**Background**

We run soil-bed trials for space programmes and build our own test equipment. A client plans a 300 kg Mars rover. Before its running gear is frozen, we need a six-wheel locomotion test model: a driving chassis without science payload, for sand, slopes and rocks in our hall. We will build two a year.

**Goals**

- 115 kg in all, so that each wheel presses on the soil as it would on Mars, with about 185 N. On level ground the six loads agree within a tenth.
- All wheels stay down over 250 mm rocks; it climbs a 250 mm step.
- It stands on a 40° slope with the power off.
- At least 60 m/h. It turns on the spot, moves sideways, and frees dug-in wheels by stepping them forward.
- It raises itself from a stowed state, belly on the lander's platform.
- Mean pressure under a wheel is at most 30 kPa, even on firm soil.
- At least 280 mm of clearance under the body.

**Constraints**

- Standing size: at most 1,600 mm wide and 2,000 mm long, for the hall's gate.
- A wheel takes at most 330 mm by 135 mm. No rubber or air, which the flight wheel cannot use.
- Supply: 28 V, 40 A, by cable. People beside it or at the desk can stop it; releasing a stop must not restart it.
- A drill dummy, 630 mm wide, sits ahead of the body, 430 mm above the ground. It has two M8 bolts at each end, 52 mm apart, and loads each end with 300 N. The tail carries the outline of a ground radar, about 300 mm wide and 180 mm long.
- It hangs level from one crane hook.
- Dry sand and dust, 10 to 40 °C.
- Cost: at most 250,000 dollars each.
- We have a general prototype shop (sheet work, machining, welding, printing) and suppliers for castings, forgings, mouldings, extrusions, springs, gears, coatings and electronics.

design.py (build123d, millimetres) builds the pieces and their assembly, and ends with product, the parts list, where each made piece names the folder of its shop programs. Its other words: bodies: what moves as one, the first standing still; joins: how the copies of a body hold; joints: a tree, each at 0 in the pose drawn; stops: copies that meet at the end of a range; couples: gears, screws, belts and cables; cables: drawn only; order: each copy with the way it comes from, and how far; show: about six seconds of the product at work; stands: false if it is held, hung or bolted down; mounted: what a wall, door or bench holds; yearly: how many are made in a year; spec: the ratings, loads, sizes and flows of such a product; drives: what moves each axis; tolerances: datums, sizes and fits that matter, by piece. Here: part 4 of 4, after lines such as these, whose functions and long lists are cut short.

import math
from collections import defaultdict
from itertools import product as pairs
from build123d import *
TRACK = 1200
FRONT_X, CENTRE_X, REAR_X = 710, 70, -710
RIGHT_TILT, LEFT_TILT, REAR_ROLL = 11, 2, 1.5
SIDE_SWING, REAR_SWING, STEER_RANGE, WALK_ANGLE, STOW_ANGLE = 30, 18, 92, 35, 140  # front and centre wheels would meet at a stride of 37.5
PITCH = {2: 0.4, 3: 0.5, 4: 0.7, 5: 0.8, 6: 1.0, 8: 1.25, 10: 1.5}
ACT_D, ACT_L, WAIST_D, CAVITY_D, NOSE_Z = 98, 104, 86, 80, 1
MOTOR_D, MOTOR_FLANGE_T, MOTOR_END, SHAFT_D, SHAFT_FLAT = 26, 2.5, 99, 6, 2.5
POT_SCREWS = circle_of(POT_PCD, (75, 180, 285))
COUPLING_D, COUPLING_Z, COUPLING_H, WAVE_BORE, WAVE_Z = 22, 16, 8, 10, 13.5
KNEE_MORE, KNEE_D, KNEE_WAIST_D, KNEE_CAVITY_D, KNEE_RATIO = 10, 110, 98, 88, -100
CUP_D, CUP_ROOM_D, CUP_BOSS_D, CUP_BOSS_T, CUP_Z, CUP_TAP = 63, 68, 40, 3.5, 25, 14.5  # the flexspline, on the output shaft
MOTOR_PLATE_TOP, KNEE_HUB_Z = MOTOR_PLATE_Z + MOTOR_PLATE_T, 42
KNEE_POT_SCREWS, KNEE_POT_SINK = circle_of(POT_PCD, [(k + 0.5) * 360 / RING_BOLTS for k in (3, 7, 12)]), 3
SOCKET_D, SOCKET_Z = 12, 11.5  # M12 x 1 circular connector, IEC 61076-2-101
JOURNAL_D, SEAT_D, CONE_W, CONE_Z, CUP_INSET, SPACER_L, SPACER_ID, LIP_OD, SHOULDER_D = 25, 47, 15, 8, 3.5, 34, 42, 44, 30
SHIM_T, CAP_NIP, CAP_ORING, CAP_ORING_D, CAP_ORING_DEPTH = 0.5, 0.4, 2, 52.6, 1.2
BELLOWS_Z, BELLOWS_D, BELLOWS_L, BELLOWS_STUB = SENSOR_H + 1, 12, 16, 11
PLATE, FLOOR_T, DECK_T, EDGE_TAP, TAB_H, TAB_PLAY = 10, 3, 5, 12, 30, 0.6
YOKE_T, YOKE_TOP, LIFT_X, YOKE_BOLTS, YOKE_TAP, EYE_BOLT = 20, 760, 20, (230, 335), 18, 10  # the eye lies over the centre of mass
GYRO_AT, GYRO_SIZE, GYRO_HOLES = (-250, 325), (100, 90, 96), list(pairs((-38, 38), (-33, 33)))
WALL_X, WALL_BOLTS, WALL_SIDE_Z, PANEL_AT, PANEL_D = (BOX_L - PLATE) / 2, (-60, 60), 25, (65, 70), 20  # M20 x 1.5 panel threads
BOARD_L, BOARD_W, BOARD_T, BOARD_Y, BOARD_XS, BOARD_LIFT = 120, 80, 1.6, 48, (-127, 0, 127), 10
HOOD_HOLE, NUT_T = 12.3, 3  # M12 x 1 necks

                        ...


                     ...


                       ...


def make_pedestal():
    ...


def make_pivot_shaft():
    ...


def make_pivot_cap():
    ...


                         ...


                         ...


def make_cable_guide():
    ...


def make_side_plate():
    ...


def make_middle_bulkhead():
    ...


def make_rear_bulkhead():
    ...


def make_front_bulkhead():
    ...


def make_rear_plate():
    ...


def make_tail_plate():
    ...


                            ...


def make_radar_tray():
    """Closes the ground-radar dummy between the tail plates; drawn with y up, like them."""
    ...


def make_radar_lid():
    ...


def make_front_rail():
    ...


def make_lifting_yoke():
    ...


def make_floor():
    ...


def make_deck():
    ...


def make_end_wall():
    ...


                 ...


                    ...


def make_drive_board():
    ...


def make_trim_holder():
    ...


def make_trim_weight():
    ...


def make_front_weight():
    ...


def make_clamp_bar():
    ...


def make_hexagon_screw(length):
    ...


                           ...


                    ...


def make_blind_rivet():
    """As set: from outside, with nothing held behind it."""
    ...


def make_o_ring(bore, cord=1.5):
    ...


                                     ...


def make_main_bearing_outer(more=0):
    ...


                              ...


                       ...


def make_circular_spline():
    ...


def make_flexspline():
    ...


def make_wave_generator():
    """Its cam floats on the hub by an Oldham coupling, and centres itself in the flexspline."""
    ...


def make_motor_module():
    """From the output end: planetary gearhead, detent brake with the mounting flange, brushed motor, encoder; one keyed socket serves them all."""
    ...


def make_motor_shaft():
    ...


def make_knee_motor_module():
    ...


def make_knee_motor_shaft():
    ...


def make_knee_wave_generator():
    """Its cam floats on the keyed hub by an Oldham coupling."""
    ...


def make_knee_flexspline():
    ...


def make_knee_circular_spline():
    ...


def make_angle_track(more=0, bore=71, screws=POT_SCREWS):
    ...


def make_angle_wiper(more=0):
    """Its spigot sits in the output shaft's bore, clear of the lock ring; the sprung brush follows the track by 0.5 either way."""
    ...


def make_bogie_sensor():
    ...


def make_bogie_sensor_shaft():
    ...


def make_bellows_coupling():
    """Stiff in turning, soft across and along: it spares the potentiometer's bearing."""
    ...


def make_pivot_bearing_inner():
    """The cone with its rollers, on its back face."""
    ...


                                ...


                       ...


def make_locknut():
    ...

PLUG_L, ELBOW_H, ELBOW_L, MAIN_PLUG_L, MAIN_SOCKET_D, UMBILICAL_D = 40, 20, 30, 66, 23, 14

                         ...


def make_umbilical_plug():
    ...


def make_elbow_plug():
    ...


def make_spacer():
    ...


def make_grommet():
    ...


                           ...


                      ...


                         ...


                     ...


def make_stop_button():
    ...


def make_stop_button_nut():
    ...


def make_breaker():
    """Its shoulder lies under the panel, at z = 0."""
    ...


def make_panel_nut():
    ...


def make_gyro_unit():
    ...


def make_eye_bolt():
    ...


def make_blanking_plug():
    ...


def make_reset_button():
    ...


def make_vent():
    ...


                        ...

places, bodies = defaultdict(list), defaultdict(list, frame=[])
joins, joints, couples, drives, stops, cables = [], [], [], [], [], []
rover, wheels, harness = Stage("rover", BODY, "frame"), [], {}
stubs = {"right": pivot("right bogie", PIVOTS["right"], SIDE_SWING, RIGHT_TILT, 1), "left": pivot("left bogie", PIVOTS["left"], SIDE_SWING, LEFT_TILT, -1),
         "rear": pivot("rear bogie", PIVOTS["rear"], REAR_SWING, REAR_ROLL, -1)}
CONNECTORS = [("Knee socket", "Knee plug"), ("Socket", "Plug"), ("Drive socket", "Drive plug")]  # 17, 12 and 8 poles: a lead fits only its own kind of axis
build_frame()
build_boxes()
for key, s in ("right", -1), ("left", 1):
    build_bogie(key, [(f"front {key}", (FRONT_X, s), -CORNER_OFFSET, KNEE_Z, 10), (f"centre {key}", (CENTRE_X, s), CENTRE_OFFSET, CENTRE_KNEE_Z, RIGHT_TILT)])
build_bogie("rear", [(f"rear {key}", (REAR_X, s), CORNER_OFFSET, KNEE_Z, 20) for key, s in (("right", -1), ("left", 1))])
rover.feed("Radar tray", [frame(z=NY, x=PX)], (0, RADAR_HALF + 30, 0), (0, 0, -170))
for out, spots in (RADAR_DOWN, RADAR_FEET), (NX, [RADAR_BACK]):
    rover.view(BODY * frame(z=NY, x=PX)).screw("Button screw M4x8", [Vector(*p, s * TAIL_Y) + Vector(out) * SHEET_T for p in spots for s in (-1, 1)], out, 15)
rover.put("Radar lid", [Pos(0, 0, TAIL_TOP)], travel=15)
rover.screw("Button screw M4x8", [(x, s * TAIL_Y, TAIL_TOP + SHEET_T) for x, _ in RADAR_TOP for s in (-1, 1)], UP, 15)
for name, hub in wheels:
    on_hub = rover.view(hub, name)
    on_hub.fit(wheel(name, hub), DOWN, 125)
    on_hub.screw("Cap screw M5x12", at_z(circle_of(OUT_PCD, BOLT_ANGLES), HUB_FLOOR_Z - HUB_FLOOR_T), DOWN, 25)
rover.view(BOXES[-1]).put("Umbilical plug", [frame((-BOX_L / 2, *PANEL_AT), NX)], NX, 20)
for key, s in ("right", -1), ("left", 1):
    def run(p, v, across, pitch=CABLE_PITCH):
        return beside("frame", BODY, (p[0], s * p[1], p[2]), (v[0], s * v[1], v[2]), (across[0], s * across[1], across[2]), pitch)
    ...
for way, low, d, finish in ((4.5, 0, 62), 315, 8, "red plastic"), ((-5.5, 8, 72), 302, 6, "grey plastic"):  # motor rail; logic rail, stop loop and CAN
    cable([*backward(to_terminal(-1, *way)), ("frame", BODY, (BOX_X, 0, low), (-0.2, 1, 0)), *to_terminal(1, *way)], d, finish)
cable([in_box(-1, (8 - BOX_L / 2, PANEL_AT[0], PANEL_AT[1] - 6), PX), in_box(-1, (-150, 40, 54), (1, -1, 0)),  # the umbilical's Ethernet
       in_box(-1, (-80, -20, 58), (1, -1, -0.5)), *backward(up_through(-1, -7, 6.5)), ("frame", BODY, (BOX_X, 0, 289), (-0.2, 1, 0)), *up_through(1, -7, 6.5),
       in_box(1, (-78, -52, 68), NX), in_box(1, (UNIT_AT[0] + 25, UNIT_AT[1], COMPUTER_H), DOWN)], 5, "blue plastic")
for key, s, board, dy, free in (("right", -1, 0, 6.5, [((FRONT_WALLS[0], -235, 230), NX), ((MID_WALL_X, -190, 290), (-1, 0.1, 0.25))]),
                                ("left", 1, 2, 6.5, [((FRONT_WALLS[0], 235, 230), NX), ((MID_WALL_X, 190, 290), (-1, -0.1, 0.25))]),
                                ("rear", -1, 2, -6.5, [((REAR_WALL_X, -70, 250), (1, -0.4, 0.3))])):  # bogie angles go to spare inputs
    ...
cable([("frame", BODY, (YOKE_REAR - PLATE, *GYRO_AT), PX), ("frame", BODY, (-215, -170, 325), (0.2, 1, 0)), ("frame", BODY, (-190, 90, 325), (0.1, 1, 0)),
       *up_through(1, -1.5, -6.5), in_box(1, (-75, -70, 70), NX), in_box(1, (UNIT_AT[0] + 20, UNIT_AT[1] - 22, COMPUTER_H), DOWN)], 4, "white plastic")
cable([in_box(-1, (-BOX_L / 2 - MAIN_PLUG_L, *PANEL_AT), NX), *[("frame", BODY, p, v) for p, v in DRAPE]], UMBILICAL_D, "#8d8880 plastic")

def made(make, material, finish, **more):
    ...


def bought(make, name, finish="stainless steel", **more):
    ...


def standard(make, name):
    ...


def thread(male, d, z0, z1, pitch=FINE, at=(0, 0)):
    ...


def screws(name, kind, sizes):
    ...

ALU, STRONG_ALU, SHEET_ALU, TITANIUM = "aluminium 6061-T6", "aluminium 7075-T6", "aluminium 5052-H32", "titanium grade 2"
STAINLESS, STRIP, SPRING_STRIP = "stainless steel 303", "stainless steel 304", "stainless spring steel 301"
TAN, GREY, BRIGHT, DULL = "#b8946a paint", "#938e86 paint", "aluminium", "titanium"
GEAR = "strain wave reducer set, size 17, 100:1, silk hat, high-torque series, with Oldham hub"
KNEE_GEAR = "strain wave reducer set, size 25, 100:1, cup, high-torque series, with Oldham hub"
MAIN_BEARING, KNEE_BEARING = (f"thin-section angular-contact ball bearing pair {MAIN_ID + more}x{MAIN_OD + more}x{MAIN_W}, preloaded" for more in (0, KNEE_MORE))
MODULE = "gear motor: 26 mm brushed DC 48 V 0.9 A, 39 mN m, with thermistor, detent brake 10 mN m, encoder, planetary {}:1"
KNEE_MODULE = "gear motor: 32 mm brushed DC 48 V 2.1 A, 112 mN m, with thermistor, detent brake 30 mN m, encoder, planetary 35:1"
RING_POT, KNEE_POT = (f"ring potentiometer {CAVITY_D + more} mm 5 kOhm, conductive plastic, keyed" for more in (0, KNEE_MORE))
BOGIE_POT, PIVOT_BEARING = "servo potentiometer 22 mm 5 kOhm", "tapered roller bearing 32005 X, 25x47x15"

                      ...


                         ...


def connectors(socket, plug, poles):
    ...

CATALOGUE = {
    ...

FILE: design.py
    "Centre tube": made(make_centre_tube, TITANIUM, DULL),
    "Cross tube": made(make_cross_tube, TITANIUM, DULL),
    "Arm tube": made(make_arm_tube, TITANIUM, DULL),
    "Pedestal": made(make_pedestal, ALU, BRIGHT),
    "Pivot shaft": made(make_pivot_shaft, "alloy steel 42CrMo4", "nickel"),
    "Pivot cap": made(make_pivot_cap, ALU, BRIGHT),
    "Inner spacer": made(make_inner_spacer, STAINLESS, "stainless steel"),
    "Outer spacer": made(make_outer_spacer, STAINLESS, "stainless steel"),
    "Cable guide": made(make_cable_guide, "PA12", "black plastic"),
    "Side plate": made(make_side_plate, ALU, DULL),
    "Rear bulkhead": made(make_rear_bulkhead, ALU, BRIGHT),
    "Middle bulkhead": made(make_middle_bulkhead, ALU, BRIGHT),
    "Front bulkhead": made(make_front_bulkhead, ALU, BRIGHT),
    "Rear plate": made(make_rear_plate, ALU, BRIGHT),
    "Tail plate": made(make_tail_plate, ALU, BRIGHT),
    "Left tail plate": made(make_left_tail_plate, ALU, BRIGHT),
    "Radar tray": made(make_radar_tray, SHEET_ALU, GREY),
    "Radar lid": made(make_radar_lid, SHEET_ALU, GREY),
    "Front rail": made(make_front_rail, ALU, BRIGHT),
    "Lifting yoke": made(make_lifting_yoke, ALU, "dark grey paint"),
    "Floor": made(make_floor, SHEET_ALU, GREY),
    "Deck": made(make_deck, ALU, BRIGHT),
    "End wall": made(make_end_wall, ALU, TAN),
    "Hood": made(make_hood, SHEET_ALU, TAN),
    "Box lid": made(make_box_lid, SHEET_ALU, TAN),
    "Drive board": made(make_drive_board, "FR4", "green plastic"),
    "Trim holder": made(make_trim_holder, ALU, BRIGHT),
    "Trim weight": made(make_trim_weight, "mild steel S235", "blackened steel"),
    "Front weight": made(make_front_weight, "mild steel S235", "blackened steel"),
    "Clamp bar": made(make_clamp_bar, ALU, BRIGHT),

    "Motor module": bought(make_motor_module, MODULE.format(35), grams=245),
    "Motor shaft": bought(make_motor_shaft, MODULE.format(35), grams=5, threads=tapped_end(3, WAVE_Z)),
    "Steering motor module": bought(make_motor_module, MODULE.format(23), grams=245),
    "Steering motor shaft": bought(make_motor_shaft, MODULE.format(23), grams=5, threads=tapped_end(3, WAVE_Z)),
    "Knee motor module": bought(make_knee_motor_module, KNEE_MODULE, grams=510),
    "Knee motor shaft": bought(make_knee_motor_shaft, KNEE_MODULE, grams=9, threads=tapped_end(4, KNEE_HUB_Z)),
    "Wave generator": bought(make_wave_generator, GEAR, "steel", grams=50),
    "Flexspline": bought(make_flexspline, GEAR, "steel", grams=50),
    "Circular spline": bought(make_circular_spline, GEAR, "steel", grams=65),
    "Knee wave generator": bought(make_knee_wave_generator, KNEE_GEAR, "steel", grams=185),
    "Knee flexspline": bought(make_knee_flexspline, KNEE_GEAR, "steel", grams=60),
    "Knee circular spline": bought(make_knee_circular_spline, KNEE_GEAR, "steel", grams=175),
    "Main bearing inner": bought(make_main_bearing_inner, MAIN_BEARING, grams=75),
    "Main bearing outer": bought(make_main_bearing_outer, MAIN_BEARING, grams=105),
    "Knee main bearing inner": bought(lambda: make_main_bearing_inner(KNEE_MORE), KNEE_BEARING, grams=85),
    "Knee main bearing outer": bought(lambda: make_main_bearing_outer(KNEE_MORE), KNEE_BEARING, grams=120),
    "Output seal": bought(make_output_seal, "spring-loaded PTFE lip seal 75x82x5", "black plastic", material="PTFE", grams=6),
    "Knee output seal": bought(lambda: make_output_seal(KNEE_MORE), "spring-loaded PTFE lip seal 85x92x5", "black plastic", material="PTFE", grams=7),
    "Housing O-ring": standard(lambda: make_o_ring(CAVITY_D), f"ORING {CAVITY_D}x1.5"),
    "Knee housing O-ring": standard(lambda: make_o_ring(KNEE_CAVITY_D), f"ORING {KNEE_CAVITY_D}x1.5"),
    "Angle track": bought(make_angle_track, RING_POT, "black plastic", grams=10, threads=tapped_track(POT_SCREWS)),
    "Angle wiper": bought(make_angle_wiper, RING_POT, "brass", grams=14),
    "Knee angle track": bought(lambda: make_angle_track(KNEE_MORE, CUP_ROOM_D + 1, KNEE_POT_SCREWS), KNEE_POT, "black plastic", grams=18,
                               threads=tapped_track(KNEE_POT_SCREWS)),
    "Knee angle wiper": bought(lambda: make_angle_wiper(KNEE_MORE), KNEE_POT, "brass", grams=16),
    "Pivot bearing inner": bought(make_pivot_bearing_inner, PIVOT_BEARING, "steel", grams=75),
    "Pivot bearing outer": bought(make_pivot_bearing_outer, PIVOT_BEARING, "steel", grams=40),
    "Pivot seal": bought(make_pivot_seal, "spring-loaded PTFE lip seal 30x44x5", "black plastic", material="PTFE", grams=4),
    "Pivot shim": bought(make_pivot_shim, "pack of precision shim rings 25x30, in steps of 0.02", material=SPRING_STRIP, grams=0.8),
    "Cap O-ring": standard(lambda: make_o_ring(SEAT_D, CAP_ORING), f"ORING {SEAT_D}x{CAP_ORING}"),
    "Locknut": bought(make_locknut, "self-locking shaft nut KM5 M25x1.5", grams=25, threads=[thread(False, JOURNAL_D, 0, 7, 1.5)]),
    "Bogie sensor": bought(make_bogie_sensor, BOGIE_POT, "black plastic", grams=16),
    "Bogie sensor shaft": bought(make_bogie_sensor_shaft, BOGIE_POT, grams=4),
    "Bellows coupling": bought(make_bellows_coupling, "bellows coupling 12 mm, 6 mm bore and 6 mm stub", grams=7,
                               threads=[{"male": False, "d": 3, "pitch": PITCH[3], "from": [BELLOWS_D / 2, 0, 3], "to": [SHAFT_D / 2, 0, 3]}]),
    **connectors(*CONNECTORS[0], 17),
    **connectors(*CONNECTORS[1], 12),
    **connectors(*CONNECTORS[2], 8),
    "Elbow plug": bought(make_elbow_plug, "M12 angled cable plug, 12 poles, keyed, 30 V 1.5 A", "black plastic", grams=20,
                         threads=[thread(False, SOCKET_D, 4, 12)]),
    "Umbilical socket": bought(make_panel_socket, "M23 hybrid panel socket, 4 x 30 A, four signal contacts and Ethernet, keyed", grams=45,
                               threads=[thread(True, PANEL_D, 0, -8, 1.5), thread(True, MAIN_SOCKET_D, 3, 12)]),
    "Service socket": bought(make_panel_socket, "M23 panel socket, Ethernet, keyed", grams=45, threads=[thread(True, PANEL_D, 0, -8, 1.5)]),
    "Blanking plug": bought(make_blanking_plug, "blanking plug M20x1.5", grams=22, threads=[thread(True, PANEL_D, 0, -8, 1.5)]),
    "Umbilical plug": bought(make_umbilical_plug, "M23 hybrid cable plug with cord grip, 4 x 30 A, four signal contacts and Ethernet, keyed", grams=110,
                             threads=[thread(False, MAIN_SOCKET_D, 4, 12)]),
    "Main breaker": bought(make_breaker, "push-pull circuit breaker 28 V 35 A", "black plastic", grams=25, threads=[thread(True, 12, 0, 10)]),
    "Logic breaker": bought(make_breaker, "push-pull circuit breaker 28 V 3 A", "black plastic", grams=25, threads=[thread(True, 12, 0, 10)]),
    **{name: bought(make_panel_nut, "panel nut M12x1", grams=1.3, threads=[thread(False, 12, 0, NUT_T)]) for name in ("Breaker nut", "Panel nut")},
    "Vent": bought(make_vent, "membrane vent M12x1", "black plastic", grams=2, threads=[thread(True, SOCKET_D, 0, -7)]),
    "Reset button": bought(make_reset_button, "push button M20x1.5, 30 V 1 A", "black plastic", grams=20, threads=[thread(True, PANEL_D, 0, -8, 1.5)]),
    "Safety relay": bought(make_safety_relay, "two-channel emergency stop relay with monitored manual reset, 28 V 2 W", "yellow plastic", grams=110),
    "Stop button": bought(make_stop_button, "latching emergency stop button 22 mm, two break contacts, 30 V 3 A", "red plastic", grams=45, threads=[thread(True, 22, 0, -14)]),
    "Stop button nut": bought(make_stop_button_nut, "panel nut M22x1", "black plastic", grams=3, threads=[thread(False, 22, 0, 5)]),
    "Contactor": bought(make_contactor, "DC contactor 48 V 50 A with mirror contact, coil 28 V", "black plastic", grams=220),
    "Terminal block": bought(make_terminal_block, "terminal block, 18 ways, 41 A, with blade fuses", "grey plastic", grams=110),
    "Computer": bought(make_computer, "embedded computer 9 to 36 V 8 W, two Ethernet ports and CAN", "black paint", grams=320),
    "Gyro unit": bought(make_gyro_unit, "inertial sensor unit, gyros and inclinometers, 28 V 12 W", "#7b7468 paint", grams=900,
                        threads=[thread(False, 5, 0, 10, PITCH[5], p) for p in GYRO_HOLES]),
    "Board spacer": bought(make_spacer, "hexagon spacer M3x10, male and female", "brass", grams=2,
                           threads=[thread(True, 3, 0, -DECK_T, PITCH[3]), thread(False, 3, BOARD_LIFT, BOARD_LIFT - 7, PITCH[3])]),
    "Grommet": bought(make_grommet, "rubber grommet 26x32x5", "black rubber", material="rubber", grams=4),
    "Eye bolt": bought(make_eye_bolt, "lifting eye bolt DIN 580 M10, 230 kg", "zinc steel", grams=110, threads=[thread(True, EYE_BOLT, 0, -17, PITCH[EYE_BOLT])]),
    "Knurled nut": standard(make_knurled_nut, "DIN466 M8"),
    "Tread rivet": bought(make_blind_rivet, "blind rivet ISO 15983 3x6", material=STRIP, grams=0.35, set=True),
    **{f"Dowel {d}x{n}": standard(lambda d=d, n=n: make_dowel(d, n), f"ISO2338 {d}x{n}") for d, n in ((3, 10), (4, 10), (6, 16))},
    **{f"Stop pin {d}x{n}": bought(lambda d=d, n=n: make_dowel(d, n), f"hardened dowel pin ISO 8734 {d}x{n}", "steel", material="bearing steel 100Cr6", grams=grams)
       for d, n, grams in ((4, 16, 1.6), (6, 20, 4.4), (8, 20, 7.9))},
    **{f"Washer M{d}": bought(lambda d=d: make_washer(d), f"thick washer DIN 7349 M{d}", material=STRIP, grams=grams) for d, grams in ((3, 0.4), (4, 1.2))},
    "Washer M8": standard(lambda: make_washer(8), "ISO7089 M8"),
    **screws("Cap screw", "ISO4762", [(2, 8), (2, 12), (3, 8), (3, 12), (4, 8), (4, 12), (4, 16), (4, 25), (4, 40), (5, 12), (5, 16), (6, 16), (6, 20), (6, 25),
                                      (8, 25), (8, 50), (8, 60)]),
    **{f"Hexagon screw M8x{n}": standard(lambda n=n: make_hexagon_screw(n), f"ISO4017 M8x{n}") for n in (45, 60)},
    **screws("Button screw", "ISO7380", [(3, 6), (3, 8), (3, 12), (4, 8), (4, 12), (5, 16), (5, 20)]),
    **screws("Countersunk screw", "ISO10642", [(4, 10), (4, 12)]),
    **screws("Set screw", "ISO4026", [(3, 6)]),
}


def copies(piece):
    shape = CATALOGUE[piece][0]()
    return [at * shape for at in places[piece]]


if __name__ == "__main__":
    assembly = Compound(children=[
        *copies("Actuator housing"),  # Actuator housing
        *copies("Output shaft"),  # Output shaft
        *copies("Output plug"),  # Output plug
        *copies("Lock ring"),  # Lock ring
        *copies("Seal ring"),  # Seal ring
        *copies("Coupling"),  # Coupling
        *copies("Knee housing"),  # Knee housing
        *copies("Knee output shaft"),  # Knee output shaft
        *copies("Knee lock ring"),  # Knee lock ring
        *copies("Knee seal ring"),  # Knee seal ring
        *copies("Motor plate"),  # Motor plate
        *copies("Motor can"),  # Motor can
        *copies("Hub"),  # Hub
        *copies("Bump disc"),  # Bump disc
        *copies("Outer spring"),  # Outer spring
        *copies("Middle spring"),  # Middle spring
        *copies("Clamp strip"),  # Clamp strip
        *copies("Crest strip"),  # Crest strip
        *copies("Tread"),  # Tread
        *copies("Seam strap"),  # Seam strap
        *copies("Grouser"),  # Grouser
        *copies("Leg"),  # Leg
        *copies("Cover gasket"),  # Cover gasket
        *copies("Leg cover"),  # Leg cover
        *copies("Grey leg cover"),  # Grey leg cover
        *copies("Drive cap"),  # Drive cap
        *copies("Leg head"),  # Leg head
        *copies("Corner bracket A"),  # Corner bracket A
        *copies("Corner bracket B"),  # Corner bracket B
        *copies("Centre bracket A"),  # Centre bracket A
        *copies("Centre bracket B"),  # Centre bracket B
        *copies("End fitting"),  # End fitting
        *copies("Pivot housing"),  # Pivot housing
        *copies("Corner block"),  # Corner block
        *copies("Front tube"),  # Front tube
        *copies("Centre tube"),  # Centre tube
        *copies("Cross tube"),  # Cross tube
        *copies("Arm tube"),  # Arm tube
        *copies("Pedestal"),  # Pedestal
        *copies("Pivot shaft"),  # Pivot shaft
        *copies("Pivot cap"),  # Pivot cap
        *copies("Inner spacer"),  # Inner spacer
        *copies("Outer spacer"),  # Outer spacer
        *copies("Cable guide"),  # Cable guide
        *copies("Side plate"),  # Side plate
        *copies("Rear bulkhead"),  # Rear bulkhead
        *copies("Middle bulkhead"),  # Middle bulkhead
        *copies("Front bulkhead"),  # Front bulkhead
        *copies("Rear plate"),  # Rear plate
        *copies("Tail plate"),  # Tail plate
        *copies("Left tail plate"),  # Left tail plate
        *copies("Radar tray"),  # Radar tray
        *copies("Radar lid"),  # Radar lid
        *copies("Front rail"),  # Front rail
        *copies("Lifting yoke"),  # Lifting yoke
        *copies("Floor"),  # Floor
        *copies("Deck"),  # Deck
        *copies("End wall"),  # End wall
        *copies("Hood"),  # Hood
        *copies("Box lid"),  # Box lid
        *copies("Drive board"),  # Drive board
        *copies("Trim holder"),  # Trim holder
        *copies("Trim weight"),  # Trim weight
        *copies("Front weight"),  # Front weight
        *copies("Clamp bar"),  # Clamp bar
        *copies("Motor module"),  # Motor module
        *copies("Motor shaft"),  # Motor shaft
        *copies("Steering motor module"),  # Steering motor module
        *copies("Steering motor shaft"),  # Steering motor shaft
        *copies("Knee motor module"),  # Knee motor module
        *copies("Knee motor shaft"),  # Knee motor shaft
        *copies("Wave generator"),  # Wave generator
        *copies("Flexspline"),  # Flexspline
        *copies("Circular spline"),  # Circular spline
        *copies("Knee wave generator"),  # Knee wave generator
        *copies("Knee flexspline"),  # Knee flexspline
        *copies("Knee circular spline"),  # Knee circular spline
        *copies("Main bearing inner"),  # Main bearing inner
        *copies("Main bearing outer"),  # Main bearing outer
        *copies("Knee main bearing inner"),  # Knee main bearing inner
        *copies("Knee main bearing outer"),  # Knee main bearing outer
        *copies("Output seal"),  # Output seal
        *copies("Knee output seal"),  # Knee output seal
        *copies("Housing O-ring"),  # Housing O-ring
        *copies("Knee housing O-ring"),  # Knee housing O-ring
        *copies("Angle track"),  # Angle track
        *copies("Angle wiper"),  # Angle wiper
        *copies("Knee angle track"),  # Knee angle track
        *copies("Knee angle wiper"),  # Knee angle wiper
        *copies("Pivot bearing inner"),  # Pivot bearing inner
        *copies("Pivot bearing outer"),  # Pivot bearing outer
        *copies("Pivot seal"),  # Pivot seal
        *copies("Pivot shim"),  # Pivot shim
        *copies("Cap O-ring"),  # Cap O-ring
        *copies("Locknut"),  # Locknut
        *copies("Bogie sensor"),  # Bogie sensor
        *copies("Bogie sensor shaft"),  # Bogie sensor shaft
        *copies("Bellows coupling"),  # Bellows coupling
        *copies("Knee socket"),  # Knee socket
        *copies("Knee plug"),  # Knee plug
        *copies("Socket"),  # Socket
        *copies("Plug"),  # Plug
        *copies("Drive socket"),  # Drive socket
        *copies("Drive plug"),  # Drive plug
        *copies("Elbow plug"),  # Elbow plug
        *copies("Umbilical socket"),  # Umbilical socket
        *copies("Service socket"),  # Service socket
        *copies("Blanking plug"),  # Blanking plug
        *copies("Umbilical plug"),  # Umbilical plug
        *copies("Main breaker"),  # Main breaker
        *copies("Logic breaker"),  # Logic breaker
        *copies("Breaker nut"),  # Breaker nut
        *copies("Panel nut"),  # Panel nut
        *copies("Vent"),  # Vent
        *copies("Reset button"),  # Reset button
        *copies("Safety relay"),  # Safety relay
        *copies("Stop button"),  # Stop button
        *copies("Stop button nut"),  # Stop button nut
        *copies("Contactor"),  # Contactor
        *copies("Terminal block"),  # Terminal block
        *copies("Computer"),  # Computer
        *copies("Gyro unit"),  # Gyro unit
        *copies("Board spacer"),  # Board spacer
        *copies("Grommet"),  # Grommet
        *copies("Eye bolt"),  # Eye bolt
        *copies("Knurled nut"),  # Knurled nut
        *copies("Tread rivet"),  # Tread rivet
        *copies("Dowel 3x10"),  # Dowel 3x10
        *copies("Dowel 4x10"),  # Dowel 4x10
        *copies("Dowel 6x16"),  # Dowel 6x16
        *copies("Stop pin 4x16"),  # Stop pin 4x16
        *copies("Stop pin 6x20"),  # Stop pin 6x20
        *copies("Stop pin 8x20"),  # Stop pin 8x20
        *copies("Washer M3"),  # Washer M3
        *copies("Washer M8"),  # Washer M8
        *copies("Washer M4"),  # Washer M4
        *copies("Cap screw M2x8"),  # Cap screw M2x8
        *copies("Cap screw M2x12"),  # Cap screw M2x12
        *copies("Cap screw M3x8"),  # Cap screw M3x8
        *copies("Cap screw M3x12"),  # Cap screw M3x12
        *copies("Cap screw M4x8"),  # Cap screw M4x8
        *copies("Cap screw M4x12"),  # Cap screw M4x12
        *copies("Cap screw M4x16"),  # Cap screw M4x16
        *copies("Cap screw M4x25"),  # Cap screw M4x25
        *copies("Cap screw M4x40"),  # Cap screw M4x40
        *copies("Cap screw M5x12"),  # Cap screw M5x12
        *copies("Cap screw M5x16"),  # Cap screw M5x16
        *copies("Cap screw M6x16"),  # Cap screw M6x16
        *copies("Cap screw M6x20"),  # Cap screw M6x20
        *copies("Cap screw M6x25"),  # Cap screw M6x25
        *copies("Cap screw M8x25"),  # Cap screw M8x25
        *copies("Cap screw M8x50"),  # Cap screw M8x50
        *copies("Cap screw M8x60"),  # Cap screw M8x60
        *copies("Hexagon screw M8x45"),  # Hexagon screw M8x45
        *copies("Hexagon screw M8x60"),  # Hexagon screw M8x60
        *copies("Button screw M3x6"),  # Button screw M3x6
        *copies("Button screw M3x8"),  # Button screw M3x8
        *copies("Button screw M3x12"),  # Button screw M3x12
        *copies("Button screw M4x8"),  # Button screw M4x8
        *copies("Button screw M4x12"),  # Button screw M4x12
        *copies("Button screw M5x16"),  # Button screw M5x16
        *copies("Button screw M5x20"),  # Button screw M5x20
        *copies("Countersunk screw M4x10"),  # Countersunk screw M4x10
        *copies("Countersunk screw M4x12"),  # Countersunk screw M4x12
        *copies("Set screw M3x6"),  # Set screw M3x6
    ])

WHEELS = {f"{row} {side}": (x, s) for row, x in (("front", FRONT_X), ("centre", CENTRE_X), ("rear", REAR_X)) for side, s in (("right", -1), ("left", 1))}


def every(axis, value):
    return {f"{name} {axis}": round(value(x, s), 1) for name, (x, s) in WHEELS.items()}


def bogies(right, left, rear):
    return {"right bogie": right - RIGHT_TILT, "left bogie": left - LEFT_TILT, "rear bogie": rear - REAR_ROLL}


def stride(angle):
    return every("deploy", lambda x, s: angle * (-1 if x == REAR_X else 1))


product = {
    "name": "Six-wheel Mars rover locomotion test model",
    "yearly": 2,
    "pieces": {name: entry for name, (_, entry) in CATALOGUE.items()},
    "bodies": dict(bodies),
    # Screws and threaded rings are set in a removable thread locker, which also seals the holes that are tapped through the output shafts.
    "joins": joins,
    "tolerances": {"together": [["Floor", "Front bulkhead"]]},  # the four dowel holes, on the assembled frame
    "joints": joints,
    "stops": stops,
    "couples": couples,
    "drives": drives,

    # Supply: 28 V from the laboratory's 50 A unit, fused at 40 A, through the umbilical (two cores of 2.5 mm2 and two contacts a pole), its socket
    # and the 35 A main breaker to the right box's terminal block.
    # Motor rail, 28 V, 6 x (3 + 1.25 + 1.25) = 33 A at the current limits: through the contactor.
    # Logic rail, 28 V, 1 A, stays on at a stop: the six drive boards, each with its own 5 V converter, the safety relay, and, behind their breaker, computer and gyro unit.
    # Stop: both channels of the safety relay run through the two buttons on the lids and, by the umbilical, the operator's. The relay drops the contactor.
    # It closes it again only when the reset button is pressed and let go, with all stops released and the contactor's mirror contact shut.
    # Its signal contact goes to the computer. Each board measures the motor rail, clears its commands when that fails, and waits for a new start.
    # Under the deck a cable of 2 x 2.5 mm2, fused at 20 A, takes the motor rail to the left box; another takes the logic rail, the stop loop, that signal and CAN.
    # A five-core lead takes the rails and CAN to each board. The terminal blocks fuse each board's motor rail at 7.5 A, and the logic rail and the safety relay at 3 A;
    # each ends the CAN bus with 120 Ohm.
    # Each leg has one drive board with three H-bridges: plugs J1 to J3 serve deployment, steering and drive, by 12, 10 and 8 cores. Each cable carries the motor's
    # two leads (doubled for the deployment), 5 V, both encoder tracks, the winding's thermistor and, but for the drive, the ring potentiometer.
    # The board measures each motor's current, which gives its torque, and its temperature; it holds the rated current after 20 s above it, and cuts off at 110 C.
    # Once a motor turns, its detent gives back what it takes: the board then keeps the mean current to 0.9, 0.9 and 2.15 A, so that no gear sees more than its peak.
    # The brakes are passive magnetic detents and have no leads. The three bogie potentiometers go to plug J5 of three boards; on the others it is spare.
    # A third cable under the deck, screened, takes the umbilical's Ethernet from its socket in the right box to the computer's first port in the left.
    # The service socket goes to the second port, and the gyro unit to the computer too.
    "cables": cables,
    "order": rover.steps,
    "stands": False,
    "mounted": ["Eye bolt-1"],
    "show": [
        {"move": {**bogies(-16, 14, -9), **every("drive", lambda x, s: 120)}, "seconds": 1},
        {"move": {**bogies(0, 0, 0), **every("drive", lambda x, s: 180),
                  **every("steer", lambda x, s: -s * math.degrees(math.atan((x - CENTRE_X) / (TRACK / 2))))}, "seconds": 0.9},
        {"move": every("drive", lambda x, s: 180 - s * 120), "seconds": 0.8},
        {"move": {**every("steer", lambda x, s: STEER_RANGE), **every("drive", lambda x, s: 300 - s * 120)}, "seconds": 1},
        {"move": every("steer", lambda x, s: 0), "seconds": 0.7},
        {"move": {**stride(WALK_ANGLE), **every("drive", lambda x, s: 360 - s * 120)}, "seconds": 0.8},
        {"move": {**stride(-20), **every("drive", lambda x, s: 420 - s * 120)}, "seconds": 0.8}],
    "spec": {"grams": 115000, "volts": 28},
}
